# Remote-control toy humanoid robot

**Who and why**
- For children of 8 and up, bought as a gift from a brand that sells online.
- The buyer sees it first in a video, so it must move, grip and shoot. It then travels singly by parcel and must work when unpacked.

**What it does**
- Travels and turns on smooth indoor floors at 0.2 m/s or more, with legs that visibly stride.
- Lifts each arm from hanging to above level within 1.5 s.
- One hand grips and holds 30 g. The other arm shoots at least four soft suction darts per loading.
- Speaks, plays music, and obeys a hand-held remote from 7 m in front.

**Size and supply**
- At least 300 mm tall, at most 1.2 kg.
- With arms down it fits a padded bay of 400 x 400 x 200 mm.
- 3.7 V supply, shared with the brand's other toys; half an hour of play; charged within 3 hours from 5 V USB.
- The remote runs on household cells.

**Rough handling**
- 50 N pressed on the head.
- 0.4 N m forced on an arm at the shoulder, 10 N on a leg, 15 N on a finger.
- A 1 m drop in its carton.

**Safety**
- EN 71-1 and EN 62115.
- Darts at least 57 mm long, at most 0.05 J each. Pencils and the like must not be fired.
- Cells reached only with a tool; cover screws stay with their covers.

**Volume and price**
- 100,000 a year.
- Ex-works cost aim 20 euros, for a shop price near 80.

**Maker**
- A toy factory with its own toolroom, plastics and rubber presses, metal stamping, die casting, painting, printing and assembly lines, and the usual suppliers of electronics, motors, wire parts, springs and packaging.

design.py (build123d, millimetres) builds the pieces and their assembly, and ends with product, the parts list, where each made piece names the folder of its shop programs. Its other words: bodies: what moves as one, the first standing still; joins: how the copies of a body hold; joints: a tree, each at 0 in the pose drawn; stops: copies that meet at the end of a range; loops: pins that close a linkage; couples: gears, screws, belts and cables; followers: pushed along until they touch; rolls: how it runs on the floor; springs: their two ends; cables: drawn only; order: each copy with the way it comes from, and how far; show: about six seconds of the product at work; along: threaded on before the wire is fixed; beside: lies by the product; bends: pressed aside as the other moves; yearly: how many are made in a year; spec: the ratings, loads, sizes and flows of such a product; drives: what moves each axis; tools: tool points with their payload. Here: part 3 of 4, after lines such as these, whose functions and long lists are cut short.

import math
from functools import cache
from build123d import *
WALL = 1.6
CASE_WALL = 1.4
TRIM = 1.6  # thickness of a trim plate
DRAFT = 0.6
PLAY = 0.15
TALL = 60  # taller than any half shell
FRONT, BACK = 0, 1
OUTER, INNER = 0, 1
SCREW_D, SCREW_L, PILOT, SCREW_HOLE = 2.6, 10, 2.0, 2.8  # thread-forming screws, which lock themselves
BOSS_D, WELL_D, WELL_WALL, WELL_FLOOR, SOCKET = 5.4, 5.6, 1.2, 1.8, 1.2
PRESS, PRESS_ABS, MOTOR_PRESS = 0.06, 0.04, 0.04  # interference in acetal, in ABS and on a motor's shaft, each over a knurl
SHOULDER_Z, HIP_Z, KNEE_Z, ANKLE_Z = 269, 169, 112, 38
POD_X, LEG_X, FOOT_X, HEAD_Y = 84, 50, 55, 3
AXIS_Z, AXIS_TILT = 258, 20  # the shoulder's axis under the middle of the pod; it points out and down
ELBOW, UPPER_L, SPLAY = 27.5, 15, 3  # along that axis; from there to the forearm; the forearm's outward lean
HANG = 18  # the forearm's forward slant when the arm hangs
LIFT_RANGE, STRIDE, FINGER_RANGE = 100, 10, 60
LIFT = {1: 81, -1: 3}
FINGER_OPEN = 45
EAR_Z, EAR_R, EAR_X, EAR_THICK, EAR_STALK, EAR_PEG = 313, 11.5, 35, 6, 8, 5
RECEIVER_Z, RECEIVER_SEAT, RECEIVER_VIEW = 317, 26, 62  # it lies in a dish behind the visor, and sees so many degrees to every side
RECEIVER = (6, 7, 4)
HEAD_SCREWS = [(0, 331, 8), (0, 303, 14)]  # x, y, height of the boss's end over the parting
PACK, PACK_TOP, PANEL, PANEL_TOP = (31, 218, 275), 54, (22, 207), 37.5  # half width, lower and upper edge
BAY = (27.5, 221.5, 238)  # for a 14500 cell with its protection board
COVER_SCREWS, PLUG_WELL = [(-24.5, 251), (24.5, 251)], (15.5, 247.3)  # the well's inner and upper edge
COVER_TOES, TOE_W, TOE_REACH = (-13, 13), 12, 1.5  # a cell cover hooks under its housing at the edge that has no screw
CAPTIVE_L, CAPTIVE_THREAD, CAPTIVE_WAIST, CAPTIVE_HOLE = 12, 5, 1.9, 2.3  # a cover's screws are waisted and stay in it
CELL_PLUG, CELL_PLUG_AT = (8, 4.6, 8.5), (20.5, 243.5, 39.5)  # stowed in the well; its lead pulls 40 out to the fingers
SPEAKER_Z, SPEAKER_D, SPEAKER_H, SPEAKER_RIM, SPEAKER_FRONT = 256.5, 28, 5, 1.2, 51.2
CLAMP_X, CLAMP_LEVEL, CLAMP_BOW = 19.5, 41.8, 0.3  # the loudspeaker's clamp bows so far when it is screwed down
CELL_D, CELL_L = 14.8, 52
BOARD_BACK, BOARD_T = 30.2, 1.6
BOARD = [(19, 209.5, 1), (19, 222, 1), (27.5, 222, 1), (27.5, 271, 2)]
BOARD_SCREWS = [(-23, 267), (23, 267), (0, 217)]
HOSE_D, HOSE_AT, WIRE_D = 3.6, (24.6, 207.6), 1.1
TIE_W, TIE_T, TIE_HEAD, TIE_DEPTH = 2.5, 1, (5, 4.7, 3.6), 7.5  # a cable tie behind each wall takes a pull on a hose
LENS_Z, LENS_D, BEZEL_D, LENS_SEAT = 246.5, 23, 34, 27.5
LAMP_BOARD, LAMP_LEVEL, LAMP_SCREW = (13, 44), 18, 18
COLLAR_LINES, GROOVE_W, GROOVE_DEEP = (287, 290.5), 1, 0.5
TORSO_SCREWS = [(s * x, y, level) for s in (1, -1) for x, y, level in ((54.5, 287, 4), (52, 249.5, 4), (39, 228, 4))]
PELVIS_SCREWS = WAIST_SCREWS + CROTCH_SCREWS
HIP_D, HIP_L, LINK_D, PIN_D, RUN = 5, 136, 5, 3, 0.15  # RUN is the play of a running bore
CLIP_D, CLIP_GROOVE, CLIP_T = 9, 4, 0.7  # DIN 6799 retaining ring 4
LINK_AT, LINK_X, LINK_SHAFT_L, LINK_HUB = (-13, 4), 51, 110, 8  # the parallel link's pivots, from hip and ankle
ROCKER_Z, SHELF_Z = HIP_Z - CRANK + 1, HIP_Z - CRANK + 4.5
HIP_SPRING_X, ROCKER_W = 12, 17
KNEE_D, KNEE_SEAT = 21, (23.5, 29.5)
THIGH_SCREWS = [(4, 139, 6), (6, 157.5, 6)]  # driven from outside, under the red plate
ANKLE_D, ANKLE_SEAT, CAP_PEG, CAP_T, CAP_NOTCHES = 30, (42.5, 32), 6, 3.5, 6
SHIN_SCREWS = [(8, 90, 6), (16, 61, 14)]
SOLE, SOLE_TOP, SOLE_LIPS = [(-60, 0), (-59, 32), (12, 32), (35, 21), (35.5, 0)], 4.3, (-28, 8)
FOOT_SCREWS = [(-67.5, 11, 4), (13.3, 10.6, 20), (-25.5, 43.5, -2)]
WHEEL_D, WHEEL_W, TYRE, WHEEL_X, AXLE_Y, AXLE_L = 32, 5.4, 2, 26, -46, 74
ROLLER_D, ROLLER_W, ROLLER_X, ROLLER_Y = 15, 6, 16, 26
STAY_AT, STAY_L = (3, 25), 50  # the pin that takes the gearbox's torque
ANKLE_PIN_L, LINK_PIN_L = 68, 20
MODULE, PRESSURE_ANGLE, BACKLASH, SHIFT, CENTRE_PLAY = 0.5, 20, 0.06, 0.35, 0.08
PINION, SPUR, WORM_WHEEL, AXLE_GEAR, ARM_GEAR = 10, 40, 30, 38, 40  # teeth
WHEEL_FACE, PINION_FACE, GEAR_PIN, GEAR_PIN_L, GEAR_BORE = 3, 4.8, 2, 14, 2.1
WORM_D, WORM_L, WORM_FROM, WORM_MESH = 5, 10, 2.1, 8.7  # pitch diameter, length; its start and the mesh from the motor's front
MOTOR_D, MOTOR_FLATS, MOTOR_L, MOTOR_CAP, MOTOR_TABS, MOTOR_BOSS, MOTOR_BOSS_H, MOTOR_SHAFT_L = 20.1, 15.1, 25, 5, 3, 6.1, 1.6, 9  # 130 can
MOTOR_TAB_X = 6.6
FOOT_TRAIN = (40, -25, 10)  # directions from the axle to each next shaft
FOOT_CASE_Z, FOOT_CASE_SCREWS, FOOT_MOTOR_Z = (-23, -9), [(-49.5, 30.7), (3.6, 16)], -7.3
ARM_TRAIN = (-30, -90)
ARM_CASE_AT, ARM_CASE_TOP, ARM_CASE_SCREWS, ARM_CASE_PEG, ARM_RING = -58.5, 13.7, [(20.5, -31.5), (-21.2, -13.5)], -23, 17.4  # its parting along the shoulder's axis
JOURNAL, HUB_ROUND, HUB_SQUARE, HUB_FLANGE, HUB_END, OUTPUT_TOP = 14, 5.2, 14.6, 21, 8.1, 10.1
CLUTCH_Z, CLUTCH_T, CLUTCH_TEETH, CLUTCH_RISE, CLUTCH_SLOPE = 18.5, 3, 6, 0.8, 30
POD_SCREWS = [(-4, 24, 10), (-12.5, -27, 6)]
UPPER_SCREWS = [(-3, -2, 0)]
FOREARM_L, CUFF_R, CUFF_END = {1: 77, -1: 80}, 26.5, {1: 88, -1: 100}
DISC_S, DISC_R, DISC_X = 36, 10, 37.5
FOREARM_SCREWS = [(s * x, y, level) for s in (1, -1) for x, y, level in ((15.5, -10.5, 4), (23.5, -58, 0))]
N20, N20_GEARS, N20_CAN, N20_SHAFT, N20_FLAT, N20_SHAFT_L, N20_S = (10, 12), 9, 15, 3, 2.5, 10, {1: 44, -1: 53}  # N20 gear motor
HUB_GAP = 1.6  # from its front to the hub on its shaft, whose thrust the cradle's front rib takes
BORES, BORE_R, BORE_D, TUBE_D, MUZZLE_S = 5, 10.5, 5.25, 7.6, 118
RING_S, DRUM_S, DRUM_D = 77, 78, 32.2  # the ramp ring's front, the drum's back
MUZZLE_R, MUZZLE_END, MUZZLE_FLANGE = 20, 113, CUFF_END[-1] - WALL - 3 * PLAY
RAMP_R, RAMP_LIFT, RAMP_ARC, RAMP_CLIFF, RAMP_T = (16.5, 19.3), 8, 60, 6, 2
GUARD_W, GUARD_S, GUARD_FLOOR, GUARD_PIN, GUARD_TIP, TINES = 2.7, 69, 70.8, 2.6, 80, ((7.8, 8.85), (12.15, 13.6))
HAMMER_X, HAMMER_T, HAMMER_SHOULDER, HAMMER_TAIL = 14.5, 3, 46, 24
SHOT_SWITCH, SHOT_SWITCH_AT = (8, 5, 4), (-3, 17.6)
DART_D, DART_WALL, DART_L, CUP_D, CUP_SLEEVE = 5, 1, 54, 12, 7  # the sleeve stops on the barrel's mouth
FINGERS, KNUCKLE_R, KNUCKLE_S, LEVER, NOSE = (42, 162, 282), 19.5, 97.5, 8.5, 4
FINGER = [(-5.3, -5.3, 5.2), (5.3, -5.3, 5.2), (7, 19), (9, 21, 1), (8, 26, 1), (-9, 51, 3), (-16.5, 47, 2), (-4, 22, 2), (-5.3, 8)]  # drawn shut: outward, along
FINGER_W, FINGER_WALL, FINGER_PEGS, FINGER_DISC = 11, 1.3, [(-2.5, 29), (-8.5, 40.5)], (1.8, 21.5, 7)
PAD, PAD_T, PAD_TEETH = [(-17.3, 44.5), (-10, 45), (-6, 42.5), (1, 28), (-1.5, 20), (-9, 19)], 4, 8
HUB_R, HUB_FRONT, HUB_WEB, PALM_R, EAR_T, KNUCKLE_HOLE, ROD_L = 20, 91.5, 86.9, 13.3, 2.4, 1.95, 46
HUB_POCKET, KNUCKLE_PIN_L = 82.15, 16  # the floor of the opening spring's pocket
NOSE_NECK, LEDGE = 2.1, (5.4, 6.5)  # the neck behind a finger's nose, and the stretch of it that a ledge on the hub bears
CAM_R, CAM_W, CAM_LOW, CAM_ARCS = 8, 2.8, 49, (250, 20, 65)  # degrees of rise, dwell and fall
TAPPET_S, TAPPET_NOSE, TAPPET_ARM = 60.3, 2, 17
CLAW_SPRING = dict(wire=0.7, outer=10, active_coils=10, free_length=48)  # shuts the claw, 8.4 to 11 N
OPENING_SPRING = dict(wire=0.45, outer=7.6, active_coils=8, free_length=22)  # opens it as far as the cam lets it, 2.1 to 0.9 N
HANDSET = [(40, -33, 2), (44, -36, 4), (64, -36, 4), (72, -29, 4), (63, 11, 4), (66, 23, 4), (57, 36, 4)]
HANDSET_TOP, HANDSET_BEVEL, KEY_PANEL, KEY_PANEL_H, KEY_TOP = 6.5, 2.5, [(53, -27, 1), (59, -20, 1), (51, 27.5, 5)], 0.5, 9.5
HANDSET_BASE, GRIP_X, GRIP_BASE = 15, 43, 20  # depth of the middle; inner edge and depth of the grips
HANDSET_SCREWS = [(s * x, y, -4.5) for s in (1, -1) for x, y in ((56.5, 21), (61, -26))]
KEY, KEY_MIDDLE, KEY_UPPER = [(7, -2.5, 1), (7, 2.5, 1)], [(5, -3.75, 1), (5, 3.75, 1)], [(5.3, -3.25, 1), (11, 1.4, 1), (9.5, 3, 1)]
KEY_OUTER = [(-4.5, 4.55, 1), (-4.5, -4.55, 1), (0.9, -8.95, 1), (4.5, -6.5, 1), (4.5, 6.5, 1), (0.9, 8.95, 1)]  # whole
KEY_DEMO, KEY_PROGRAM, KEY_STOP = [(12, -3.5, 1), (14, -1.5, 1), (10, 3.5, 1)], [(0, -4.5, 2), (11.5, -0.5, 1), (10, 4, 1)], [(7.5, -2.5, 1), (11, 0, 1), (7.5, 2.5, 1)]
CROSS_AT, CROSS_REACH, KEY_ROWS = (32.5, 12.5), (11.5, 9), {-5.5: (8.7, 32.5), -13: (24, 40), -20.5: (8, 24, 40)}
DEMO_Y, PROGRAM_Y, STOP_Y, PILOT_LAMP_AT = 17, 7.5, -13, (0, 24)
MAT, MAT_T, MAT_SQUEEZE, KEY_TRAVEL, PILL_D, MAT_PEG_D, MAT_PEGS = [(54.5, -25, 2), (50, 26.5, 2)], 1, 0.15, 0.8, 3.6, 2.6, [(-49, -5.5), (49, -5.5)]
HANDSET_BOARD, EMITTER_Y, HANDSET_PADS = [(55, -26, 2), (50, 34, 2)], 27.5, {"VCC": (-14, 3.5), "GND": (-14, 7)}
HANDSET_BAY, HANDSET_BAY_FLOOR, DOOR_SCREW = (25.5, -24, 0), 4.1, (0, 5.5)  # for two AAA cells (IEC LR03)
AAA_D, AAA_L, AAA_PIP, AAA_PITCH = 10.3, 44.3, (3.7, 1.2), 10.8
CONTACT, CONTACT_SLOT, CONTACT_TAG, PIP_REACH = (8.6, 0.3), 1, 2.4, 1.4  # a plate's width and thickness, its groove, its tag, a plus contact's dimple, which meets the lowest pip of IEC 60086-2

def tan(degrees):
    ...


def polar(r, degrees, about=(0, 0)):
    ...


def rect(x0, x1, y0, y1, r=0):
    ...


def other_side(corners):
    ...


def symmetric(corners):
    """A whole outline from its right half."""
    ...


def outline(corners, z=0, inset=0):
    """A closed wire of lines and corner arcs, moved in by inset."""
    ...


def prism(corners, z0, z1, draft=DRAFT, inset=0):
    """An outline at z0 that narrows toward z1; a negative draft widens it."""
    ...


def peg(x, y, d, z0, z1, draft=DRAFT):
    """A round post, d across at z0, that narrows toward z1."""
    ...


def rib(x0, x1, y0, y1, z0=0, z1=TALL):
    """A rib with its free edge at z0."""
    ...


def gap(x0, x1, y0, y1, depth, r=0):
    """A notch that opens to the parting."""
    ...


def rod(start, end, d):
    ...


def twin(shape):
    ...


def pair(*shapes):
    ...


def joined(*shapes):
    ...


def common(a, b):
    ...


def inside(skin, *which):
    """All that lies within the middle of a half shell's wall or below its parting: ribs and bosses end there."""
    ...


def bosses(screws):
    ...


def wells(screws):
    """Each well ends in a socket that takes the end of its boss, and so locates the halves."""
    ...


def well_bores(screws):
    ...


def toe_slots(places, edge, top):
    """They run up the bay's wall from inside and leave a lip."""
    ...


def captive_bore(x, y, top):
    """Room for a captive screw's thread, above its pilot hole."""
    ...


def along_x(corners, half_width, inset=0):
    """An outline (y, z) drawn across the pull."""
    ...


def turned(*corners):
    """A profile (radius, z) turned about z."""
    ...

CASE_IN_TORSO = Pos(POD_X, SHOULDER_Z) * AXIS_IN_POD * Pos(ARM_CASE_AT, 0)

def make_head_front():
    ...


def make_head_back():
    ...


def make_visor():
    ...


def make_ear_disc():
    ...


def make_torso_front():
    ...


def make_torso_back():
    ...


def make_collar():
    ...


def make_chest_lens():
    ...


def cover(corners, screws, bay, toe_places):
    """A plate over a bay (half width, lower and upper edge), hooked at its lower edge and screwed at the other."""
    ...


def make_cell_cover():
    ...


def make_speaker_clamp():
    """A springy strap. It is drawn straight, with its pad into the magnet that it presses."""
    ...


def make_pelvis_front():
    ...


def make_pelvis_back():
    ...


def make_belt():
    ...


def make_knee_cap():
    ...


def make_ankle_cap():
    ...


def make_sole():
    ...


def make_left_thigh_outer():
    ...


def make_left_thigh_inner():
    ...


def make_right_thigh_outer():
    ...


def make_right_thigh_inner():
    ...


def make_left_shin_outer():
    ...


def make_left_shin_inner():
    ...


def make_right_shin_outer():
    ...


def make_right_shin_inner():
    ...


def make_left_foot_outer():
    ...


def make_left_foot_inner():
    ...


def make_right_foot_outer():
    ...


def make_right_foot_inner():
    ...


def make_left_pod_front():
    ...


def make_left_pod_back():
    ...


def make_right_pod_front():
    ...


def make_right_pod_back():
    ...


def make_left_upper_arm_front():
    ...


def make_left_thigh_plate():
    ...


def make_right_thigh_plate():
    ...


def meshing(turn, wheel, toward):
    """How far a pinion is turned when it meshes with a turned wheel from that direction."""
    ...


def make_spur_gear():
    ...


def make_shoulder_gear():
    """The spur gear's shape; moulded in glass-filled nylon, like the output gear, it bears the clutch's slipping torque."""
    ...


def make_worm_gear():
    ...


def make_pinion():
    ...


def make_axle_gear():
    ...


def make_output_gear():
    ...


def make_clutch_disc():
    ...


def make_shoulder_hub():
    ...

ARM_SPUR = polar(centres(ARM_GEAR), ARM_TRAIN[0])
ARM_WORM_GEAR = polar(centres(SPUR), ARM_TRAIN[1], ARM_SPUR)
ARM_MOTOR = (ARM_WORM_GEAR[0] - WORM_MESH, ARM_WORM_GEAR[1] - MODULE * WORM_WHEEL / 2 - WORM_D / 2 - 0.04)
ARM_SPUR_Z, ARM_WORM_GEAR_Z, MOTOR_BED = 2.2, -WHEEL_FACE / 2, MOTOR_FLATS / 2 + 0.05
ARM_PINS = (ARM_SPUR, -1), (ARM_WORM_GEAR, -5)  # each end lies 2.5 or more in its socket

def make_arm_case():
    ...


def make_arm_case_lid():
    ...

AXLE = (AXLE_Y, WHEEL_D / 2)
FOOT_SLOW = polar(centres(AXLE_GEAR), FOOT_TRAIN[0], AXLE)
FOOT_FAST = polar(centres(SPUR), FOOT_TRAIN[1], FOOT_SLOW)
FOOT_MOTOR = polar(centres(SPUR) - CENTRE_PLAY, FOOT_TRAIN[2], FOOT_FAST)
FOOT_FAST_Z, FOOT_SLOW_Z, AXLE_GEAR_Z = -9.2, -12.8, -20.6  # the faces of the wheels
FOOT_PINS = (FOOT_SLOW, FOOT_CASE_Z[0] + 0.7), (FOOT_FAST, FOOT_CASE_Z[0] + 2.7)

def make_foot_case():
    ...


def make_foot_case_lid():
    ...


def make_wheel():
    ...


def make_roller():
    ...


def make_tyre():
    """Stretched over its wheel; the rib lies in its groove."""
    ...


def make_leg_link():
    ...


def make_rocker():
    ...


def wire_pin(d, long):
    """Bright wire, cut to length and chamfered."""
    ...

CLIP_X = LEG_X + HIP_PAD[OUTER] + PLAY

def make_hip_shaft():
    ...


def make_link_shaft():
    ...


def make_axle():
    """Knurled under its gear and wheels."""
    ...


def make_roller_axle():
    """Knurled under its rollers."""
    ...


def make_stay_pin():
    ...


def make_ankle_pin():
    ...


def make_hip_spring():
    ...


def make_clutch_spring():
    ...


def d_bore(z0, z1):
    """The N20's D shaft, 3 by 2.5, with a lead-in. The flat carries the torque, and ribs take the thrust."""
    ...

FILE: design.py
def make_muzzle():
    r, flange = MUZZLE_R, MUZZLE_FLANGE
    with BuildPart() as muzzle:
        add(turned((0, MUZZLE_END), (r - 4, MUZZLE_END, 0.8), (r - 3.8, MUZZLE_END - 1.6), (r - 1.2, MUZZLE_END - 1.8, 2), (r - 0.1, flange + 5), (r, flange), (r + 1.8, flange), (r + 1.8, flange - WALL), (r - 1.6, flange - WALL),
                   (r - 1.7, flange + 5), (r - 2.7, MUZZLE_END - 3.3, 0.6), (r - 5.2, MUZZLE_END - 3.1), (r - 5.3, MUZZLE_END - TRIM), (0, MUZZLE_END - TRIM)))
        with PolarLocations(BORE_R, BORES):
            add(peg(0, 0, TUBE_D + 0.4, MUZZLE_END - 2, MUZZLE_END, 0), mode=Mode.SUBTRACT)
    return muzzle.part


def make_hammer():
    """Drawn like the forearm's halves. Its prong rides the ramps, and its two tines strike the dart."""
    x, tip, (inner, outer), h = HAMMER_X, RING_S - RAMP_T, RAMP_R, HAMMER_T / 2
    head, bridge = tip - RAMP_LIFT - 3.7, tip - RAMP_LIFT - 0.9
    (a, b), (c, d), strike, crotch = *TINES, tip - 0.3, GUARD_S - 0.5
    with BuildPart() as hammer:
        with BuildSketch():
            add(Face(outline([(r, -s) for r, s in [
                (x - 1.5, HAMMER_TAIL), (x + 1.5, HAMMER_TAIL), (x + 1.5, HAMMER_SHOULDER), (x + 3, HAMMER_SHOULDER), (x + 3, head), (outer - 0.2, head), (outer - 0.2, tip), (inner + 0.2, tip), (inner + 0.2, bridge),
                (d, bridge), (d, strike), (c, strike), (c, crotch), (b, crotch), (b, strike), (a, strike), (a, head), (x - 3, head), (x - 3, HAMMER_SHOULDER), (x - 1.5, HAMMER_SHOULDER)]])))
        extrude(amount=h, both=True)
        with Locations((outer - 1, 0)):
            add(along_x([(-tip, h - 0.8), (-tip + 1.7, -h - 0.1), (-tip - 1, -h - 0.1), (-tip - 1, h - 0.8)], 2.5), mode=Mode.SUBTRACT)  # lead-in for the ramps
    return hammer.part


def make_dart_shaft():
    with BuildPart() as shaft:
        with BuildSketch():
            Circle(DART_D / 2)
            Circle(DART_D / 2 - DART_WALL, mode=Mode.SUBTRACT)
        extrude(amount=DART_L)
    return shaft.part


def make_dart_cup():
    r, shaft = CUP_D / 2, DART_D / 2
    with BuildPart() as cup:
        add(turned((0, 0), (shaft, 0), (shaft, -CUP_SLEEVE), (shaft + 1, -CUP_SLEEVE), (shaft + 1.1, 2.6), (r, 5.2), (r, 6), (r - 0.9, 6), (2, 2.9), (0, 2.4)))
    return cup.part


# ======== Claw; z runs along the forearm. Slider, palm and tappet are drawn shut.

SWING = math.radians(FINGER_RANGE / 2)
STROKE = 2 * LEVER * math.sin(SWING)
GROOVE = (KNUCKLE_S - STROKE / 2 - NOSE / 2 - 0.1, KNUCKLE_S - STROKE / 2 + NOSE / 2 + 0.1)
TRAVEL = STROKE / 2 + LEVER * math.sin(math.radians(FINGER_OPEN) - SWING)
CLAW_SPRING["fitted_length"] = round(HUB_POCKET - WALL - TAPPET_S - TRAVEL, 2)
OPENING_SPRING["fitted_length"] = round(GROOVE[0] - 2 + TRAVEL - HUB_POCKET, 2)
PALM_BORE, GUIDE_BORE, GUIDE = 6, PIN_D + 0.2, (TAPPET_S + STROKE + 0.7, HUB_WEB + WALL)
CAM_BACK, CAM_SLOPE = N20_S[1] + HUB_GAP, math.atan2(STROKE, math.radians(CAM_ARCS[0]) * (CAM_R - CAM_W / 2))
LUGS = (90, 210, 330)


def claw_hub_moulding():
    r, lug, front = HUB_R, CUFF_END[1] - WALL - 2 * PLAY, CUFF_END[1] + 0.4
    open_back = [(KNUCKLE_R + x, KNUCKLE_S + y) for x, y in (polar(along, 26, polar(5.7, -64)) for along in (5.1, 3.3))]  # where the back of a wide open finger lies
    shape = along_x([(KNUCKLE_R - 5.6, front - 1), (open_back[0][0] + 0.1, front - 1), open_back[0], (KNUCKLE_R + 4.4, KNUCKLE_S + 5.3, 4.6), (KNUCKLE_R - 5.3, KNUCKLE_S + 5.3, 5)], 12).rotate(Axis.Z, -90)
    inner, outer = FINGER_W / 2 + 0.1, FINGER_W / 2 + 0.2 + EAR_T
    ears = [common(along_x([(s * inner, front), (s * outer, front), (s * (outer - 0.2), front + 18), (s * (inner + 0.2), front + 18)], 30), shape) for s in (1, -1)]
    ears.append(common(along_x([*open_back, (open_back[1][0] - 0.1, front), (open_back[0][0] + 1, front)], inner + 1).rotate(Axis.Z, -90), shape))  # the wall between them stops the finger
    under_neck = polar(NOSE_NECK / 2 + 0.1, 270 + FINGER_RANGE / 2, (KNUCKLE_R, KNUCKLE_S))
    high, low = (polar(along, 180 + FINGER_RANGE / 2, under_neck) for along in LEDGE)
    ears.append(along_x([high, low, (low[0] - 0.1, HUB_FRONT - 0.5), (high[0] + 1, HUB_FRONT - 0.5)], inner + 1).rotate(Axis.Z, -90))  # the ledge stops a finger that is forced shut
    with BuildPart() as hub:
        add(turned((0, lug - WALL), (r - 0.05, lug - WALL), (r, front), (r - 0.1, HUB_FRONT, 1), (0, HUB_FRONT)))
        add([ear.rotate(Axis.Z, a) for a in FINGERS for ear in ears])
        add([prism(rect(r - 1, r + 2, -3.5, 3.5), lug - WALL, lug, 0).rotate(Axis.Z, a) for a in LUGS])
        add(turned((0, lug - 3), (r - 1.7, lug - 3), (r - 1.8, HUB_FRONT - WALL), (PALM_R + 2.4, HUB_FRONT - WALL), (PALM_R + 2.3, HUB_WEB), (0, HUB_WEB)), mode=Mode.SUBTRACT)
        add(peg(0, 0, 2 * PALM_R + 1.4, HUB_WEB + WALL, HUB_FRONT + 0.1, 0), mode=Mode.SUBTRACT)
        add(peg(0, 0, OPENING_SPRING["outer"] + 3.8, HUB_POCKET - WALL, HUB_WEB + 0.5, -DRAFT))
        add(peg(0, 0, OPENING_SPRING["outer"] + 1.2, HUB_POCKET, HUB_FRONT, -DRAFT), mode=Mode.SUBTRACT)
        add([peg(0, 0, 6.2, end, HUB_POCKET - 0.5, -DRAFT) for end in GUIDE])  # the rod's guide, inside both springs
        add(peg(0, 0, PIN_D, GUIDE[1], TAPPET_S), mode=Mode.SUBTRACT)
    return hub.part


def make_claw_hub():
    with BuildPart() as hub:
        add(claw_hub_moulding())
        add([rod((KNUCKLE_R, -FINGER_W, KNUCKLE_S), (KNUCKLE_R, FINGER_W, KNUCKLE_S), KNUCKLE_HOLE).rotate(Axis.Z, a) for a in FINGERS], mode=Mode.SUBTRACT)
        add(peg(0, 0, GUIDE_BORE, *GUIDE, 0), mode=Mode.SUBTRACT)
    return hub.part


def make_claw_rod():
    """Knurled under tappet and palm."""
    return wire_pin(PIN_D, ROD_L)


def make_knuckle_pin():
    """Knurled in the ear that it enters last."""
    return wire_pin(GEAR_PIN, KNUCKLE_PIN_L)


def make_slider():
    """Free on the rod, and sprung against the palm: open fingers give way when they are squeezed."""
    bore = (PIN_D + 0.2) / 2
    with BuildPart() as slider:
        add(turned((bore, GROOVE[0] - 2), (PALM_R, GROOVE[0] - 2), (PALM_R, GROOVE[0]), (3.3, GROOVE[0]), (3.2, GROOVE[1]), (bore, GROOVE[1])))
    return slider.part


def make_palm():
    r, z, bore = PALM_R, GROOVE[1], (PIN_D - PRESS_ABS) / 2
    with BuildPart() as palm:
        add(turned((0, z + 8.6), (3.4, z + 8.6, 0.6), (3.6, z + 7.9), (6, z + 7.3), (6.3, z + 7.7), (7.3, z + 7.4), (7.5, z + 6.8), (r - 3, z + 5.8, 4), (r - 0.05, z + 1.8), (r, z), (r - 3, z), (r - 3.1, z + 2.5), (r - 4.6, z + 4.4), (3.1, z + 6.4), (3, z), (bore, z), (bore, z + PALM_BORE), (0, z + PALM_BORE)))
    return palm.part


def make_tappet():
    """Its round nose lies across the cam's whole track."""
    r, long = TAPPET_NOSE, CAM_W / 2 + 0.1
    nose = along_x([(-r - 0.1, TAPPET_S - 1), (-r, CAM_LOW, r - 0.05), (r, CAM_LOW, r - 0.05), (r + 0.1, TAPPET_S - 1)], 3).moved(Pos(CAM_R, 0))
    with BuildPart() as tappet:
        with BuildSketch(Plane.XY.offset(TAPPET_S)):
            Circle(CLAW_SPRING["outer"] / 2 + 0.2)
            Rectangle(TAPPET_ARM, 4, align=(Align.MIN, Align.CENTER))
        extrude(amount=-2.8)
        add(peg(0, 0, 6.2, TAPPET_S - 5.5, TAPPET_S - 1, -DRAFT))
        add(common(nose, rib(CAM_R - long, CAM_R + long, -4, 4, CAM_LOW - 1, TAPPET_S)))
        add(peg(0, 0, PIN_D - PRESS, TAPPET_S - 6, TAPPET_S, 0), mode=Mode.SUBTRACT)
    return tappet.part


def cam_ramp(start, arc, z, lift):
    """A stretch of the track under a helix."""
    path = Edge.make_helix(abs(lift) * 360 / arc, abs(lift), CAM_R, lefthand=lift < 0)
    section = Plane.XZ * Face(outline(rect(CAM_R - CAM_W, CAM_R + CAM_W, -STROKE - 1, 0)))
    return Solid.sweep(section, Wire([path]), is_frenet=True).moved(Pos(0, 0, z) * Rot(0, 0, start))


def make_claw_cam():
    """A snail that turns one way: a long rise opens the claw, and a short fall lets it shut. Its flat back runs on a pad under the tappet."""
    (rise, dwell, fall), end, high = CAM_ARCS, N20_S[1] + N20_SHAFT_L, CAM_LOW + STROKE
    inner, outer, floor = CAM_R - CAM_W / 2, CAM_R + CAM_W / 2, CAM_BACK + 2
    top = Solid.revolve(Plane.XZ * Face(outline(rect(CAM_R - CAM_W, CAM_R + CAM_W, CAM_LOW - 1, high))), dwell, Axis.Z).rotate(Axis.Z, rise)
    track = joined(peg(0, 0, 3 * CAM_R, CAM_BACK - 1, CAM_LOW, 0), cam_ramp(0, rise, CAM_LOW, STROKE), top, cam_ramp(rise + dwell + fall, fall, CAM_LOW, -STROKE))
    with BuildPart() as cam:
        add(turned((0, CAM_BACK), (outer + 0.13, CAM_BACK), (outer, high + 0.1), (inner, high + 0.1), (inner - 0.11, floor), (0, floor)))
        add(track, mode=Mode.INTERSECT)
        add(peg(0, 0, 6.1, CAM_BACK, end))
        add(d_bore(CAM_BACK, end), mode=Mode.SUBTRACT)
    return cam.part


def finger_room(inset=FINGER_WALL):
    return prism(FINGER, -1, FINGER_W / 2 - inset - 0.1, inset=inset)


def pad_notch():
    return prism(PAD, -1, PAD_T / 2, 0, inset=-0.1)


def finger(half):
    """The first half carries the pegs, the second their sockets."""
    h, lever = FINGER_W / 2, 180 + FINGER_RANGE / 2
    with BuildPart() as shell:
        add(Solid.make_loft([outline(FINGER, z, inset) for z, inset in ((0, 0), (h - 1.2, 0.05), (h, 1.2))], ruled=True))
        add(peg(*FINGER_DISC, h - 0.5, h + 0.6, 20))
        add(turned(*rect(1, 1 + GROOVE_W, h + 0.1, h + 1)).moved(Pos(*FINGER_DISC[:2])), mode=Mode.SUBTRACT)
        add(finger_room(), mode=Mode.SUBTRACT)
        add(pad_notch(), mode=Mode.SUBTRACT)
        with BuildSketch():
            with Locations(polar(LEVER, lever)):
                Circle(NOSE / 2)
            with Locations(Rot(0, 0, lever) * Pos(LEVER / 2 + 1, 0)):
                Rectangle(LEVER - 2, NOSE_NECK)
        extrude(amount=2)  # the nose that lies in the slider's groove
        add(peg(0, 0, 4.6, 0, h - 1, -DRAFT))
        add(rib(1.6, 4.6, -1.25, 1.25, 0, h - 1).moved(Rot(0, 0, lever)))
        for x, y in FINGER_PEGS:
            add(peg(x, y, 4, PAD_T / 2, h - 1, -DRAFT))
            add(peg(x, y, 2.05, PAD_T / 2 + 0.5, -h + 2, 0.6) if half == FRONT else peg(x, y, 2.06, 0, h - 1.4, 0), mode=Mode.ADD if half == FRONT else Mode.SUBTRACT)
        Cylinder((GEAR_PIN + RUN) / 2, FINGER_W + 1, mode=Mode.SUBTRACT)
    return shell.part


def make_finger_pegged():
    return finger(FRONT)


def make_finger_socketed():
    return twin(finger(BACK))

def make_finger_pad():
    start, end = Vector(PAD[-1]), Vector(PAD[0])
    step = (end - start) / PAD_TEETH
    with BuildPart() as pad:
        with BuildSketch():
            add(Face(outline(PAD)))
            with Locations(*(start + step * (k + 0.5) for k in range(PAD_TEETH - 1))):
                Rectangle(1.6, 1.6, rotation=63, mode=Mode.SUBTRACT)
            with Locations(*FINGER_PEGS):
                Circle(1.03, mode=Mode.SUBTRACT)
        extrude(amount=PAD_T / 2, both=True)
    return pad.part


# ======== Handset

def keys():
    """Each key's contact, and its outline."""
    (cx, cy), (dx, dy), upper = CROSS_AT, CROSS_REACH, symmetric(KEY_UPPER)
    cross = [(0, 0, symmetric(KEY_MIDDLE)), (0, dy, upper), (0, -dy, [(x, -y, r) for x, y, r in upper]), (dx, 0, KEY_OUTER), (-dx, 0, other_side(KEY_OUTER))]
    placed = [(s * cx + x, cy + y, shape) for s in (-1, 1) for x, y, shape in cross] + [(0, y, symmetric(shape)) for y, shape in ((DEMO_Y, KEY_DEMO), (PROGRAM_Y, KEY_PROGRAM), (STOP_Y, KEY_STOP))]
    placed += [(s * x, y, symmetric(KEY)) for y, row in KEY_ROWS.items() for x in row for s in (-1, 1)]
    return [((x, y), [(x + u, y + v, r) for u, v, r in shape]) for x, y, shape in placed]


def bevelled(corners, high, t):
    """A tray's skin."""
    shoulder = high - HANDSET_BEVEL - 0.4 * t
    return Solid.make_loft([outline(corners, z, t + z * tan(2) + inset) for z, inset in ((-bool(t), 0), (shoulder, 0), (high - t, HANDSET_BEVEL - 0.6 * t))], ruled=True)


@cache
def handset_skin(half, t):
    if half == FRONT:
        return bevelled(symmetric(HANDSET), HANDSET_TOP, t)
    waist = along_x([(-GRIP_X + 3, HANDSET_BASE), (GRIP_X - 3, HANDSET_BASE), (GRIP_X + 5, GRIP_BASE + 5), (-GRIP_X - 5, GRIP_BASE + 5)], 50, -t).rotate(Axis.Z, 90)
    return bevelled(symmetric(HANDSET), GRIP_BASE, t) - waist


def contact_places():
    """On the bay's end walls, in the base's frame, with x along a cell: plus and minus of the first cell, then of the second."""
    wide, low, high = HANDSET_BAY
    return [Pos(0, (low + high) / 2, HANDSET_BAY_FLOOR + AAA_D / 2 + 0.2) * Rot(0, 0, turn) * Pos(0, AAA_PITCH / 2) * Rot(0, 0, end) * Pos(CONTACT[1] - wide, 0) for turn in (0, 180) for end in (180, 0)]


def handset_openings(half):
    emitter = gap(-3, 3, EMITTER_Y, 40, 2 if half == FRONT else 3)  # window for a 3 mm (T-1) LED that lies under the board
    if half == FRONT:
        return [*(prism(shape, 2, TALL, -DRAFT, inset=-0.2) for _, shape in keys()), peg(*PILOT_LAMP_AT, 2, 2, TALL, 0)], [emitter]
    wide, low, high = HANDSET_BAY
    bay = prism(rect(-wide, wide, low, high, 0.6), HANDSET_BAY_FLOOR, TALL, -DRAFT)
    edge, front = CONTACT[0] / 2 + PLAY, CONTACT_SLOT - CONTACT[1]
    rails = [prism([(x, s * y) for x, y, _ in rect(-1, front + 1.2, edge - 1.2, edge + 2.6)], -6, 3).moved(at) for at in contact_places() for s in (1, -1)]
    grooves = [prism(rect(-CONTACT[1] - 0.05, front, -edge, edge), -AAA_D / 2 - 0.2, AAA_D, -DRAFT).moved(at) for at in contact_places()]  # a contact slides down behind two rails, which keep a reversed cell off the plus dimple
    tags = [prism(rect(-CONTACT[1] - 0.05, front - 0.05, -CONTACT_TAG / 2 - 0.2, CONTACT_TAG / 2 + 0.2), -AAA_D, -4.5, 0).moved(at) for at in contact_places()]
    return [bay.cut(*rails), *grooves, *tags, captive_bore(*DOOR_SCREW, HANDSET_BASE), *well_bores(HANDSET_SCREWS)], [emitter, *toe_slots(COVER_TOES, low, HANDSET_BASE)]


def make_handset_top():
    with BuildPart() as shell:
        add(handset_skin(FRONT, 0))
        add(prism(symmetric(KEY_PANEL), HANDSET_TOP - 0.5, HANDSET_TOP + KEY_PANEL_H, 10))
        add(handset_skin(FRONT, WALL), mode=Mode.SUBTRACT)
        mat = BOARD_T + MAT_T - MAT_SQUEEZE
        ribs = [rib(-48, 48, -25.2, -24.2, mat), rib(-44, 44, 25.7, 26.7, mat), *pair(rib(17, 24, -6, -5, mat), rib(50.2, 51.2, -22, 10, mat))]  # they hold the mat down on the board
        add(common(joined(*bosses(HANDSET_SCREWS), *ribs, *(peg(x, y, MAT_PEG_D, 0.2, TALL, -DRAFT) for x, y in MAT_PEGS)), inside(handset_skin, FRONT)))
        add(sum(handset_openings(FRONT), []), mode=Mode.SUBTRACT)
    return shell.part


def make_handset_base():
    wide, low, high = HANDSET_BAY
    with BuildPart() as shell:
        add(handset_skin(BACK, 0))
        add(handset_skin(BACK, WALL), mode=Mode.SUBTRACT)
        box = prism(rect(-wide, wide, low, high, 0.6), HANDSET_BAY_FLOOR - CASE_WALL, TALL, -DRAFT, inset=-CASE_WALL)
        ribs = [rib(-18, 18, y - 0.6, y + 0.6, 0, HANDSET_BAY_FLOOR) for y in (-21, -9)] + pair(rib(22, 48, 12, 13.2), rib(38, 39.2, -24, 12.5))  # they bear the board under the keys
        add(common(joined(box, *ribs, *wells(HANDSET_SCREWS), peg(*DOOR_SCREW, BOSS_D, HANDSET_BASE + 1 - CAPTIVE_L, TALL, -DRAFT)), inside(handset_skin, BACK)))
        add(sum(handset_openings(BACK), []), mode=Mode.SUBTRACT)
    return shell.part


def make_handset_door():
    (wide, low, high), (_, y) = HANDSET_BAY, DOOR_SCREW
    return cover(symmetric([(wide + 2, low, 1), (wide + 2, high + 2, 2), (7, high + 2, 1), (4, y + 4, 3)]), [DOOR_SCREW], HANDSET_BAY, COVER_TOES)


def key_hollows():
    return [prism(shape, -0.1, MAT_T + 0.7, 22, inset=-0.75) for _, shape in keys()]


def make_key_mat():
    """Each key stands on a thin skirt; its pill is coated with carbon and bridges a comb on the board."""
    with BuildPart() as mat:
        with BuildSketch():
            add(Face(outline(symmetric(MAT))))
            with Locations(*MAT_PEGS):
                Circle(MAT_PEG_D / 2 - 0.1, mode=Mode.SUBTRACT)  # stretched over the pegs
            with Locations(PILOT_LAMP_AT):
                Circle(SCREW_HOLE / 2, mode=Mode.SUBTRACT)
        extrude(amount=MAT_T)
        for _, shape in keys():
            steps = ((MAT_T - 0.1, -0.9), (MAT_T + 1.3, 0), (KEY_TOP - BOARD_T - 0.6, 0.05), (KEY_TOP - BOARD_T, 0.6))
            add(Solid.make_loft([outline(shape, z, inset) for z, inset in steps], ruled=True))
        add(key_hollows(), mode=Mode.SUBTRACT)
        add([peg(*at, PILL_D, KEY_TRAVEL, MAT_T + 1, 0) for at, _ in keys()])
    return mat.part


# ======== Boards

def make_handset_board():
    with BuildPart() as board:
        with BuildSketch():
            add(Face(outline(symmetric(HANDSET_BOARD))))
            with Locations(*MAT_PEGS):
                Circle(SCREW_HOLE / 2, mode=Mode.SUBTRACT)
        extrude(amount=BOARD_T)
    return board.part


def make_main_board():
    with BuildPart() as board:
        with BuildSketch():
            add(Face(outline(symmetric(BOARD))))
            with Locations(*BOARD_SCREWS):
                Circle(SCREW_HOLE / 2, mode=Mode.SUBTRACT)
        extrude(amount=BOARD_T)
    return board.part


def make_lamp_board():
    with BuildPart() as board:
        with BuildSketch():
            RectangleRounded(*LAMP_BOARD, 1.5)
            with Locations((0, LAMP_SCREW), (0, -LAMP_SCREW)):
                Circle(SCREW_HOLE / 2, mode=Mode.SUBTRACT)
        extrude(amount=BOARD_T)
    return board.part


# ======== Bought parts

def tapping_screw(long):
    with BuildPart() as screw:
        add(turned((0, -long), (0.25, -long), (SCREW_D / 2, 2.08 - long), (SCREW_D / 2, 0), (2.45, 0), (2.45, 2.16, 1), (0, 2.16)))
        with Locations((0, 0, 2.16)):
            Box(2.8, 0.6, 2.2, mode=Mode.SUBTRACT)
            Box(0.6, 2.8, 2.2, mode=Mode.SUBTRACT)
    return screw.part


def make_cover_screw():
    """Driven once through its cover, whose hole then holds it by the waist."""
    waist = CAPTIVE_L - CAPTIVE_THREAD
    with BuildPart() as screw:
        add(tapping_screw(CAPTIVE_L))
        add(turned((CAPTIVE_WAIST / 2, 0), (CAPTIVE_WAIST / 2, 0.3 - waist), (SCREW_D / 2 + 0.3, -waist - 0.2), (SCREW_D / 2 + 0.3, 0)), mode=Mode.SUBTRACT)
    return screw.part


def dowel(d, long):
    with BuildPart() as pin:
        Cylinder(d / 2, long, align=(Align.CENTER, Align.CENTER, Align.MIN))
        chamfer(pin.edges().filter_by(GeomType.CIRCLE), d / 10)
    return pin.part


def washer(bore, d, thick):
    with BuildPart() as ring:
        with BuildSketch():
            Circle(d / 2)
            Circle(bore / 2, mode=Mode.SUBTRACT)
        extrude(amount=thick)
    return ring.part


def make_retaining_ring():
    with BuildPart() as ring:
        with BuildSketch():
            Circle(CLIP_D / 2)
            Circle(CLIP_GROOVE / 2, mode=Mode.SUBTRACT)
            Rectangle(CLIP_D, 0.8 * CLIP_GROOVE, align=(Align.MIN, Align.CENTER), mode=Mode.SUBTRACT)
        extrude(amount=CLIP_T)
    return ring.part


def make_cable_tie():
    r, (long, wide, high) = HOSE_D / 2, TIE_HEAD
    with BuildPart() as tie:
        Cylinder(r + TIE_T, TIE_W)
        with Locations((-r - TIE_T / 2, -r - high / 2)):
            Box(long, high, wide)
        Cylinder(r, 2 * wide, mode=Mode.SUBTRACT)
    return tie.part


def make_motor():
    top = Align.CENTER, Align.CENTER, Align.MAX
    with BuildPart() as motor:
        for less, long in ((0, MOTOR_L - MOTOR_CAP), (1, MOTOR_L)):  # the can, and its end cap
            with BuildSketch():
                Circle((MOTOR_D - less) / 2)
                Rectangle(MOTOR_D + 1, MOTOR_FLATS - less, mode=Mode.INTERSECT)
            extrude(amount=-long)
        Cylinder(MOTOR_BOSS / 2, 2 * MOTOR_BOSS_H)
        Cylinder(GEAR_PIN / 2 + 0.02, 2 * MOTOR_BOSS_H + 2, mode=Mode.SUBTRACT)
        with Locations((0, 0, -MOTOR_L)):
            Cylinder(MOTOR_BOSS / 2, MOTOR_TABS / 2, align=top)
        with Locations((-MOTOR_TAB_X, 0, -MOTOR_L), (MOTOR_TAB_X, 0, -MOTOR_L)):
            Box(0.4, 2, MOTOR_TABS, align=top)
    return motor.part


def make_motor_shaft():
    with BuildPart() as shaft:
        add(peg(0, 0, GEAR_PIN, -MOTOR_BOSS_H - 0.9, MOTOR_SHAFT_L, 0))
        chamfer(shaft.edges().group_by(Axis.Z)[-1], 0.2)
    return shaft.part


def make_worm():
    """Single start, right-handed; on +x a groove lies at the mesh."""
    lead, r = math.pi * MODULE, WORM_D / 2
    first = (WORM_MESH - WORM_FROM) % lead - 2 * lead
    half = [(r + rise, lead / 4 + rise * tan(PRESSURE_ANGLE)) for rise in (-1.25 * MODULE, MODULE + 0.1)]
    gash = Plane.XZ * Face(outline([*half, *((x, -z) for x, z in half[::-1])]))
    groove = Solid.sweep(gash, Wire([Edge.make_helix(lead, lead, r)]), is_frenet=True)
    with BuildPart() as worm:
        add(peg(0, 0, WORM_D + 2 * MODULE, 0, WORM_L, 0))
        for k in range(math.ceil(WORM_L / lead) + 3):
            add(groove.moved(Pos(0, 0, first + k * lead)), mode=Mode.SUBTRACT)
        add(peg(0, 0, GEAR_PIN - MOTOR_PRESS, -1, WORM_L + 1, 0), mode=Mode.SUBTRACT)
    return worm.part


def make_gear_motor():
    top, rear = (Align.CENTER, Align.CENTER, Align.MAX), -N20_GEARS - N20_CAN
    with BuildPart() as motor:
        Box(*N20, N20_GEARS, align=top)
        with BuildSketch(Plane.XY.offset(-N20_GEARS)):
            Circle(N20[1] / 2)
            Rectangle(N20[0], N20[1] + 1, mode=Mode.INTERSECT)
        extrude(amount=-N20_CAN)
        Cylinder(2, 1.6)
        Cylinder(N20_SHAFT / 2 + 0.03, 9.2, mode=Mode.SUBTRACT)
        with Locations((0, 0, rear)):
            Cylinder(2.5, 1, align=top)
        with Locations((0, -4, rear), (0, 4, rear)):
            Box(1.8, 0.4, 3, align=top)
    return motor.part


def make_gear_motor_shaft():
    with BuildPart() as shaft:
        add(peg(0, 0, N20_SHAFT, -4.5, N20_SHAFT_L, 0))
        with Locations((0, N20_FLAT - N20_SHAFT / 2, 1)):
            Box(N20_SHAFT, N20_SHAFT, N20_SHAFT_L, align=(Align.CENTER, Align.MIN, Align.MIN), mode=Mode.SUBTRACT)
    return shaft.part


def make_speaker():
    r = SPEAKER_D / 2
    with BuildPart() as speaker:
        add(turned((0, -1.4), (4, -2), (r - 2.2, -0.6), (r - 2, 0), (r, 0), (r, -SPEAKER_RIM), (r - 2.4, -SPEAKER_RIM), (r - 3.2, -3.2), (6.5, -3.2), (6.5, -SPEAKER_H, 0.5), (0, -SPEAKER_H)))
        with Locations((0, -8.6, -3.4)):
            Box(6, 3, 0.8)  # terminals
    return speaker.part


def make_cell():
    with BuildPart() as cell:
        Cylinder(CELL_D / 2, CELL_L)
        fillet(cell.edges().filter_by(GeomType.CIRCLE), 1.5)
    return cell.part


def make_cell_plug():
    with BuildPart() as plug:
        Box(*CELL_PLUG, align=(Align.CENTER, Align.CENTER, Align.MIN))
        chamfer(plug.edges().filter_by(Axis.Z), 0.5)
    return plug.part


def make_cell_pad():
    with BuildPart() as pad:
        Box(34, 10, 2.5, align=(Align.CENTER, Align.CENTER, Align.MAX))
    return pad.part


def make_handset_cell():
    r, (pip, high) = AAA_D / 2, AAA_PIP
    with BuildPart() as cell:
        add(peg(0, 0, 2 * r, 0, AAA_L - high, 0))
        chamfer(cell.edges().filter_by(GeomType.CIRCLE), 0.5)
        add(peg(0, 0, pip, 1, AAA_L, 0))
    return cell.part


def contact(*profile):
    """A plate behind x = 0 with a solder tag below it, and what stands out of it (radius, reach)."""
    (wide, thick), low = CONTACT, AAA_D / 2 + 0.2
    with BuildPart() as piece:
        with BuildSketch(Plane.YZ):
            add(Face(outline(symmetric([(CONTACT_TAG / 2, -low - 3.4), (CONTACT_TAG / 2, -low), (wide / 2, -low), (wide / 2, 3.8, 1)]))))
        extrude(amount=-thick)
        add(turned(*profile).rotate(Axis.Y, 90))
    return piece.part


def make_plus_contact():
    return contact((0, -0.1), (2.4, -0.1), (1.6, PIP_REACH), (0, PIP_REACH))


def make_minus_contact():
    reach = 2 * (HANDSET_BAY[0] - CONTACT[1]) - PIP_REACH - AAA_L + 0.3
    return contact((2.5, -0.1), (3, -0.1), (2, reach), (1.5, reach))


def usb_plug(shell, grip):
    """It lies on z = 0 and points along y; its lead leaves at the origin."""
    with BuildPart() as plug:
        Box(grip[0], grip[2], grip[1], align=(Align.CENTER, Align.MIN, Align.MIN))
        fillet(plug.edges().filter_by(Axis.Y), 2)
        with Locations((0, grip[2], grip[1] / 2)):
            Box(shell[0], shell[2], shell[1], align=(Align.CENTER, Align.MIN, Align.CENTER))
            Box(shell[0] - 0.6, shell[2], shell[1] - 0.6, align=(Align.CENTER, Align.MIN, Align.CENTER), mode=Mode.SUBTRACT)
    return plug.part


def make_receiver():
    with BuildPart() as receiver:
        Box(*RECEIVER, align=(Align.CENTER, Align.CENTER, Align.MAX))
        Sphere(1.9)
        with GridLocations(2, 0, 3, 1):
            Box(0.5, 0.4, RECEIVER[2] + 3, align=(Align.CENTER, Align.CENTER, Align.MAX))  # its three legs
    return receiver.part


def make_shot_switch():
    with BuildPart() as switch:
        Box(*SHOT_SWITCH)
    return switch.part


def make_shot_switch_leaves():
    long = HAMMER_X + 2.5 - SHOT_SWITCH_AT[0] - SHOT_SWITCH[0] / 2
    with BuildPart() as leaves:
        with Locations((SHOT_SWITCH[0] / 2, 0)):
            Box(0.3, 0.8, 2.5, align=(Align.MIN, Align.CENTER, Align.CENTER))
            with Locations((0, -0.3), (0, 0.3)):
                Box(long, 0.2, 2.5, align=(Align.MIN, Align.CENTER, Align.CENTER))
    return leaves.part


# ======== Where everything lies

SIDES = (1, -1)
NAME = {1: "left", -1: "right"}
ROBOT = Rot(0, 0, -90)  # its own x points to its left, its y to its back
FACING, TURNED = ROBOT * Location(Plane.XZ), Rot(0, 180, 0)
HEAD_AT = FACING * Pos(0, 0, -HEAD_Y)
REAR = FACING * TURNED
DOWN_ARM = Rot(90, 0, 0)  # from a forearm's halves to z along it


def sideways(x):
    return ROBOT * Pos(x, 0, 0) * Location(Plane.YZ)


def leg_half(side, half, x=LEG_X):
    return sideways(side * x) * (TURNED if (side > 0) == (half == INNER) else Location())


def on_leg(side, half, y, z, out, x=LEG_X):
    """On a leg's outer or inner face, with z pointing out of it."""
    way = side if half == OUTER else -side
    return ROBOT * Pos(side * x + way * out, y, z) * Rot(0, 90 * way, 0)


def pod_at(side):
    return FACING * Pos(side * POD_X, SHOULDER_Z)


def upper_arm_at(side):
    return pod_at(side) * Pos(0, AXIS_Z - SHOULDER_Z) * Rot(0, 0, -side * AXIS_TILT) * Rot(-HANG - LIFT[side], 0, 0) * Pos(side * ELBOW, 0) * Rot(0, 0, side * (AXIS_TILT + SPLAY))


def forearm_at(side):
    return upper_arm_at(side) * Pos(0, -UPPER_L)


def arm_case_at(side):
    return Rot(0, 0, 90 - 90 * side) * FACING * CASE_IN_TORSO * Rot(0, 90, 0)


def arm_train(side):
    """The places of output gear, spur gear, worm gear, motor and worm."""
    case, output = arm_case_at(side), -side * (HANG + LIFT[side])
    spur = meshing(output, ARM_GEAR, ARM_TRAIN[0])
    worm_gear = meshing(spur, SPUR, ARM_TRAIN[1])
    motor = case * Location(Plane(ARM_MOTOR, x_dir=(0, 1, 0), z_dir=(1, 0, 0)))
    return (case * Rot(0, 0, output), case * Pos(*ARM_SPUR, ARM_SPUR_Z) * Rot(0, 0, spur), case * Pos(*ARM_WORM_GEAR, ARM_WORM_GEAR_Z) * Rot(0, 0, worm_gear),
            motor, motor * Pos(0, 0, WORM_FROM) * Rot(0, 0, -WORM_WHEEL * (worm_gear + 90)))


def foot_train(side):
    """The places of axle gear, slow gear, fast gear, motor and pinion."""
    case, over = sideways(side * FOOT_X), Rot(180, 0, 0)
    slow = meshing(0, AXLE_GEAR, FOOT_TRAIN[0])
    fast = meshing(slow, SPUR, FOOT_TRAIN[1])
    motor = case * Pos(*FOOT_MOTOR, FOOT_MOTOR_Z)
    return (case * Pos(*AXLE, AXLE_GEAR_Z), case * Pos(*FOOT_SLOW, FOOT_SLOW_Z) * Rot(0, 0, slow) * over, case * Pos(*FOOT_FAST, FOOT_FAST_Z) * Rot(0, 0, fast) * over,
            motor * over, motor * Rot(0, 0, meshing(fast, SPUR, FOOT_TRAIN[2])) * over * Pos(0, 0, MOTOR_BOSS_H + 0.3))


def knuckle_at(angle):
    return CLAW * Rot(0, 0, angle) * Pos(KNUCKLE_R, 0, KNUCKLE_S) * Rot(90, 0, 0)


def finger_at(angle):
    return knuckle_at(angle) * Rot(0, 0, -FINGER_OPEN)


def driven(frame, screws, way=1):
    """Screws that go from their wells into bosses of the half at frame."""
    return [frame * Pos(x, y, way * (level - WELL_FLOOR)) * Rot(90 + 90 * way, 0, 0) for x, y, level in screws]


CLAW, LAUNCHER = (forearm_at(side) * DOWN_ARM for side in SIDES)
SLIDER = CLAW * Pos(0, 0, TRAVEL)
CAM = CLAW * Rot(0, 0, -CAM_ARCS[0] * (TRAVEL - TAPPET_NOSE * (1 / math.cos(CAM_SLOPE) - 1)) / STROKE)
ROCKER = ROBOT * Pos(0, 0, ROCKER_Z)
MAIN_BOARD, LAMP = REAR * Pos(0, 0, BOARD_BACK - BOARD_T), FACING * Pos(0, LENS_Z, LAMP_LEVEL - BOARD_T)
CELL = REAR * Pos(0, sum(BAY[1:]) / 2, PANEL_TOP + CELL_D / 2)
SHOT = forearm_at(-1) * Pos(SHOT_SWITCH_AT[0], -SHOT_SWITCH_AT[1])
DARTS = [ROBOT * Pos(-195 + 4 * k, -25 - 14 * k, CUP_D / 2) * Rot(0, 0, 25 - 3 * k) * Rot(0, -90 + math.degrees(math.atan2(DART_D - CUP_D, 2 * DART_L + 10.4)), 0) * Pos(0, 0, -DART_L - 5.2) for k in range(BORES)]
HANDSET_AT = ROBOT * Pos(-210, -185, GRIP_BASE) * Rot(0, 0, 30)
UNDERSIDE, USB_LEAD = HANDSET_AT * TURNED, ROBOT * Pos(-180, 50) * Rot(0, 0, 110)
CONTACTS = [UNDERSIDE * at for at in contact_places()]
HANDSET_CELLS = [at * Pos(PIP_REACH + AAA_L, 0) * Rot(0, -90, 0) for at in CONTACTS[::2]]
TIES = [*(forearm_at(s) * Pos(s * (DISC_X - WALL - 3.2), -DISC_S) * Rot(0, 90, 0) for s in SIDES), *(REAR * Pos(-s * HOSE_AT[0], HOSE_AT[1], TIE_DEPTH) * Rot(0, 0, 212 - 32 * s) for s in SIDES)]
SCREWS = {
    "head": driven(HEAD_AT, HEAD_SCREWS), "torso": driven(FACING, TORSO_SCREWS), "pelvis": driven(FACING, PELVIS_SCREWS),
    "handset": driven(HANDSET_AT, HANDSET_SCREWS),
    "drum": [LAUNCHER * Pos(0, 0, DRUM_S + RAMP_T + 0.5)],
    **{f"{NAME[s]} {link}": places for s in SIDES for link, places in {
        "foot": driven(sideways(s * FOOT_X), FOOT_SCREWS, s), "shin": driven(sideways(s * LEG_X), SHIN_SCREWS, s), "thigh": driven(sideways(s * LEG_X), THIGH_SCREWS, -s),
        "pod": driven(pod_at(s), [(s * x, y, level) for x, y, level in POD_SCREWS]), "upper arm": driven(upper_arm_at(s), [(s * x, y, level) for x, y, level in UPPER_SCREWS]),
        "forearm": driven(forearm_at(s), FOREARM_SCREWS),
        "foot case": [sideways(s * FOOT_X) * Pos(x, y, FOOT_CASE_Z[1] + CASE_WALL) for x, y in FOOT_CASE_SCREWS],
        "arm case": [arm_case_at(s) * Pos(x, y, -CASE_WALL) * TURNED for x, y in ARM_CASE_SCREWS],
        "hub": [arm_case_at(s) * Pos(0, 0, HUB_END - 0.5) * TURNED]}.items()},
    "board": [MAIN_BOARD * Pos(x, y) * TURNED for x, y in BOARD_SCREWS], "lamp": [LAMP * Pos(0, s * LAMP_SCREW) * TURNED for s in SIDES],
    "clamp": [REAR * Pos(s * CLAMP_X, SPEAKER_Z, CLAMP_LEVEL - WALL) * TURNED for s in SIDES],
}

if __name__ == "__main__":
    screw, gear_pin, knuckle_pin, link_pin, cable_tie = tapping_screw(SCREW_L), dowel(GEAR_PIN, GEAR_PIN_L), make_knuckle_pin(), dowel(PIN_D, LINK_PIN_L), make_cable_tie()
    disc, knee_cap, ankle_cap, sole, leg_link, retaining_ring = make_ear_disc(), make_knee_cap(), make_ankle_cap(), make_sole(), make_leg_link(), make_retaining_ring()
    foot_case, foot_case_lid, arm_case, arm_case_lid = make_foot_case(), make_foot_case_lid(), make_arm_case(), make_arm_case_lid()
    spur_gear, shoulder_gear, worm_gear, axle_gear, output_gear, pinion, worm = make_spur_gear(), make_shoulder_gear(), make_worm_gear(), make_axle_gear(), make_output_gear(), make_pinion(), make_worm()
    motor, motor_shaft, gear_motor, gear_motor_shaft = make_motor(), make_motor_shaft(), make_gear_motor(), make_gear_motor_shaft()
    drive_wheel, tyre, roller, axle, roller_axle, stay_pin, ankle_pin = make_wheel(), make_tyre(), make_roller(), make_axle(), make_roller_axle(), make_stay_pin(), make_ankle_pin()
    shoulder_hub, clutch_disc, clutch_spring, hip_spring, hub_washer = make_shoulder_hub(), make_clutch_disc(), make_clutch_spring(), make_hip_spring(), washer(3.2, 7, 0.5)
    cover_screw, plus_contact, minus_contact, handset_cell = make_cover_screw(), make_plus_contact(), make_minus_contact(), make_handset_cell()
    pegged, socketed, finger_pad, dart_shaft, dart_cup = make_finger_pegged(), make_finger_socketed(), make_finger_pad(), make_dart_shaft(), make_dart_cup()
    assembly = Compound(children=[
        FACING * make_torso_front(),  # Torso front-1
        REAR * make_torso_back(),  # Torso back-1
        FACING * make_collar(),  # Collar-1
        FACING * Pos(0, LENS_Z, LENS_SEAT) * make_chest_lens(),  # Chest lens-1
        LAMP * make_lamp_board(),  # Lamp board-1
        MAIN_BOARD * make_main_board(),  # Main board-1
        REAR * Pos(0, SPEAKER_Z, SPEAKER_FRONT) * make_speaker(),  # Loudspeaker-1
        REAR * Pos(0, SPEAKER_Z, CLAMP_LEVEL) * make_speaker_clamp(),  # Speaker clamp-1
        CELL * Rot(0, 90, 0) * make_cell(),  # Cell-1
        REAR * Pos(0, sum(BAY[1:]) / 2, PACK_TOP) * make_cell_pad(),  # Cell pad-1
        REAR * Pos(*CELL_PLUG_AT) * make_cell_plug(),  # Cell plug-1
        REAR * Pos(0, 0, PACK_TOP) * make_cell_cover(),  # Cell cover-1
        *[REAR * Pos(x, y, PACK_TOP + WALL) * cover_screw for x, y in COVER_SCREWS],  # Cover screw
        HEAD_AT * make_head_front(),  # Head front-1
        HEAD_AT * TURNED * make_head_back(),  # Head back-1
        HEAD_AT * make_visor(),  # Visor-1
        HEAD_AT * Pos(0, RECEIVER_Z, RECEIVER_SEAT) * make_receiver(),  # Infrared receiver-1
        *[HEAD_AT * Pos(s * (EAR_X + 0.1), EAR_Z) * Rot(0, 90 * s, 0) * disc for s in SIDES],  # Ear disc
        FACING * make_pelvis_front(),  # Pelvis front-1
        REAR * make_pelvis_back(),  # Pelvis back-1
        FACING * make_belt(),  # Belt-1
        ROCKER * make_rocker(),  # Rocker-1
        *[FACING * Pos(s * HIP_SPRING_X, ROCKER_Z, ROCKER_W / 2) * hip_spring for s in SIDES],  # Hip spring
        sideways(0) * Pos(0, HIP_Z) * make_hip_shaft(),  # Hip shaft-1
        sideways(0) * Pos(LINK_AT[0], HIP_Z + LINK_AT[1]) * make_link_shaft(),  # Link shaft-1
        *[on_leg(s, OUTER, 0, HIP_Z, CLIP_X - LEG_X) * Rot(0, 0, 90 - 90 * s) * retaining_ring for s in SIDES],  # Retaining ring
        leg_half(1, OUTER) * make_left_thigh_outer(),  # Left thigh outer-1
        leg_half(1, INNER) * make_left_thigh_inner(),  # Left thigh inner-1
        leg_half(-1, OUTER) * make_right_thigh_outer(),  # Right thigh outer-1
        leg_half(-1, INNER) * make_right_thigh_inner(),  # Right thigh inner-1
        leg_half(1, OUTER) * make_left_thigh_plate(),  # Left thigh plate-1
        leg_half(-1, OUTER) * make_right_thigh_plate(),  # Right thigh plate-1
        leg_half(1, OUTER) * make_left_shin_outer(),  # Left shin outer-1
        leg_half(1, INNER) * make_left_shin_inner(),  # Left shin inner-1
        leg_half(-1, OUTER) * make_right_shin_outer(),  # Right shin outer-1
        leg_half(-1, INNER) * make_right_shin_inner(),  # Right shin inner-1
        *[on_leg(s, half, 0, KNEE_Z, KNEE_SEAT[half]) * knee_cap for s in SIDES for half in (OUTER, INNER)],  # Knee cap
        *[on_leg(s, half, 0, ANKLE_Z, ANKLE_SEAT[half]) * ankle_cap for s in SIDES for half in (OUTER, INNER)],  # Ankle cap
        *[on_leg(s, OUTER, 0, ANKLE_Z, (ANKLE_SEAT[OUTER] - ANKLE_SEAT[INNER]) / 2) * ankle_pin for s in SIDES],  # Ankle pin
        *[sideways(s * LINK_X) * Pos(LINK_AT[0], ANKLE_Z + LINK_AT[1]) * leg_link for s in SIDES],  # Leg link
        *[sideways(s * FOOT_X) * Pos(LINK_AT[0], ANKLE_Z + LINK_AT[1], -LINK_PIN_L / 2) * link_pin for s in SIDES],  # Link pin
        leg_half(1, OUTER, FOOT_X) * make_left_foot_outer(),  # Left foot outer-1
        leg_half(1, INNER, FOOT_X) * make_left_foot_inner(),  # Left foot inner-1
        leg_half(-1, OUTER, FOOT_X) * make_right_foot_outer(),  # Right foot outer-1
        leg_half(-1, INNER, FOOT_X) * make_right_foot_inner(),  # Right foot inner-1
        *[ROBOT * Pos(s * FOOT_X, 0, SOLE_TOP) * sole for s in SIDES],  # Sole
        *[sideways(s * FOOT_X) * foot_case for s in SIDES],  # Foot case
        *[sideways(s * FOOT_X) * foot_case_lid for s in SIDES],  # Foot case lid
        *[sideways(s * FOOT_X) * Pos(*AXLE) * axle for s in SIDES],  # Axle
        *[foot_train(s)[0] * axle_gear for s in SIDES],  # Axle gear
        *[foot_train(s)[k] * spur_gear for s in SIDES for k in (1, 2)],  # Spur gear
        *[foot_train(s)[3] * motor for s in SIDES],  # Motor
        *[foot_train(s)[3] * motor_shaft for s in SIDES],  # Motor shaft
        *[foot_train(s)[4] * pinion for s in SIDES],  # Pinion
        *[sideways(s * FOOT_X) * Pos(*at, z) * gear_pin for s in SIDES for at, z in FOOT_PINS],  # Gear pin
        *[on_leg(s, half, *AXLE, WHEEL_X, FOOT_X) * drive_wheel for s in SIDES for half in (OUTER, INNER)],  # Wheel
        *[on_leg(s, half, *AXLE, WHEEL_X, FOOT_X) * tyre for s in SIDES for half in (OUTER, INNER)],  # Tyre

        *[on_leg(s, half, ROLLER_Y, ROLLER_D / 2, ROLLER_X, FOOT_X) * roller for s in SIDES for half in (OUTER, INNER)],  # Roller
        *[sideways(s * FOOT_X) * Pos(ROLLER_Y, ROLLER_D / 2) * roller_axle for s in SIDES],  # Roller axle
        *[sideways(s * FOOT_X) * Pos(*STAY_AT) * stay_pin for s in SIDES],  # Stay pin
        *[arm_case_at(s) * arm_case for s in SIDES],  # Arm case
        *[arm_case_at(s) * arm_case_lid for s in SIDES],  # Arm case lid
        *[arm_train(s)[0] * output_gear for s in SIDES],  # Output gear
        *[arm_train(s)[1] * shoulder_gear for s in SIDES],  # Shoulder gear
        *[arm_train(s)[2] * worm_gear for s in SIDES],  # Worm gear
        *[arm_train(s)[3] * motor for s in SIDES],  # Motor
        *[arm_train(s)[3] * motor_shaft for s in SIDES],  # Motor shaft
        *[arm_train(s)[4] * worm for s in SIDES],  # Worm
        *[arm_case_at(s) * Pos(*at, z) * gear_pin for s in SIDES for at, z in ARM_PINS],  # Gear pin
        *[arm_train(s)[0] * shoulder_hub for s in SIDES],  # Shoulder hub
        *[arm_train(s)[0] * Pos(0, 0, CLUTCH_Z) * clutch_disc for s in SIDES],  # Clutch disc
        *[arm_train(s)[0] * Pos(0, 0, CLUTCH_Z + CLUTCH_T) * clutch_spring for s in SIDES],  # Clutch spring
        *[arm_train(s)[0] * Pos(0, 0, HUB_END - 0.5) * hub_washer for s in SIDES],  # Hub washer
        pod_at(1) * make_left_pod_front(),  # Left pod front-1
        pod_at(1) * TURNED * make_left_pod_back(),  # Left pod back-1
        pod_at(-1) * make_right_pod_front(),  # Right pod front-1
        pod_at(-1) * TURNED * make_right_pod_back(),  # Right pod back-1
        upper_arm_at(1) * make_left_upper_arm_front(),  # Left upper arm front-1
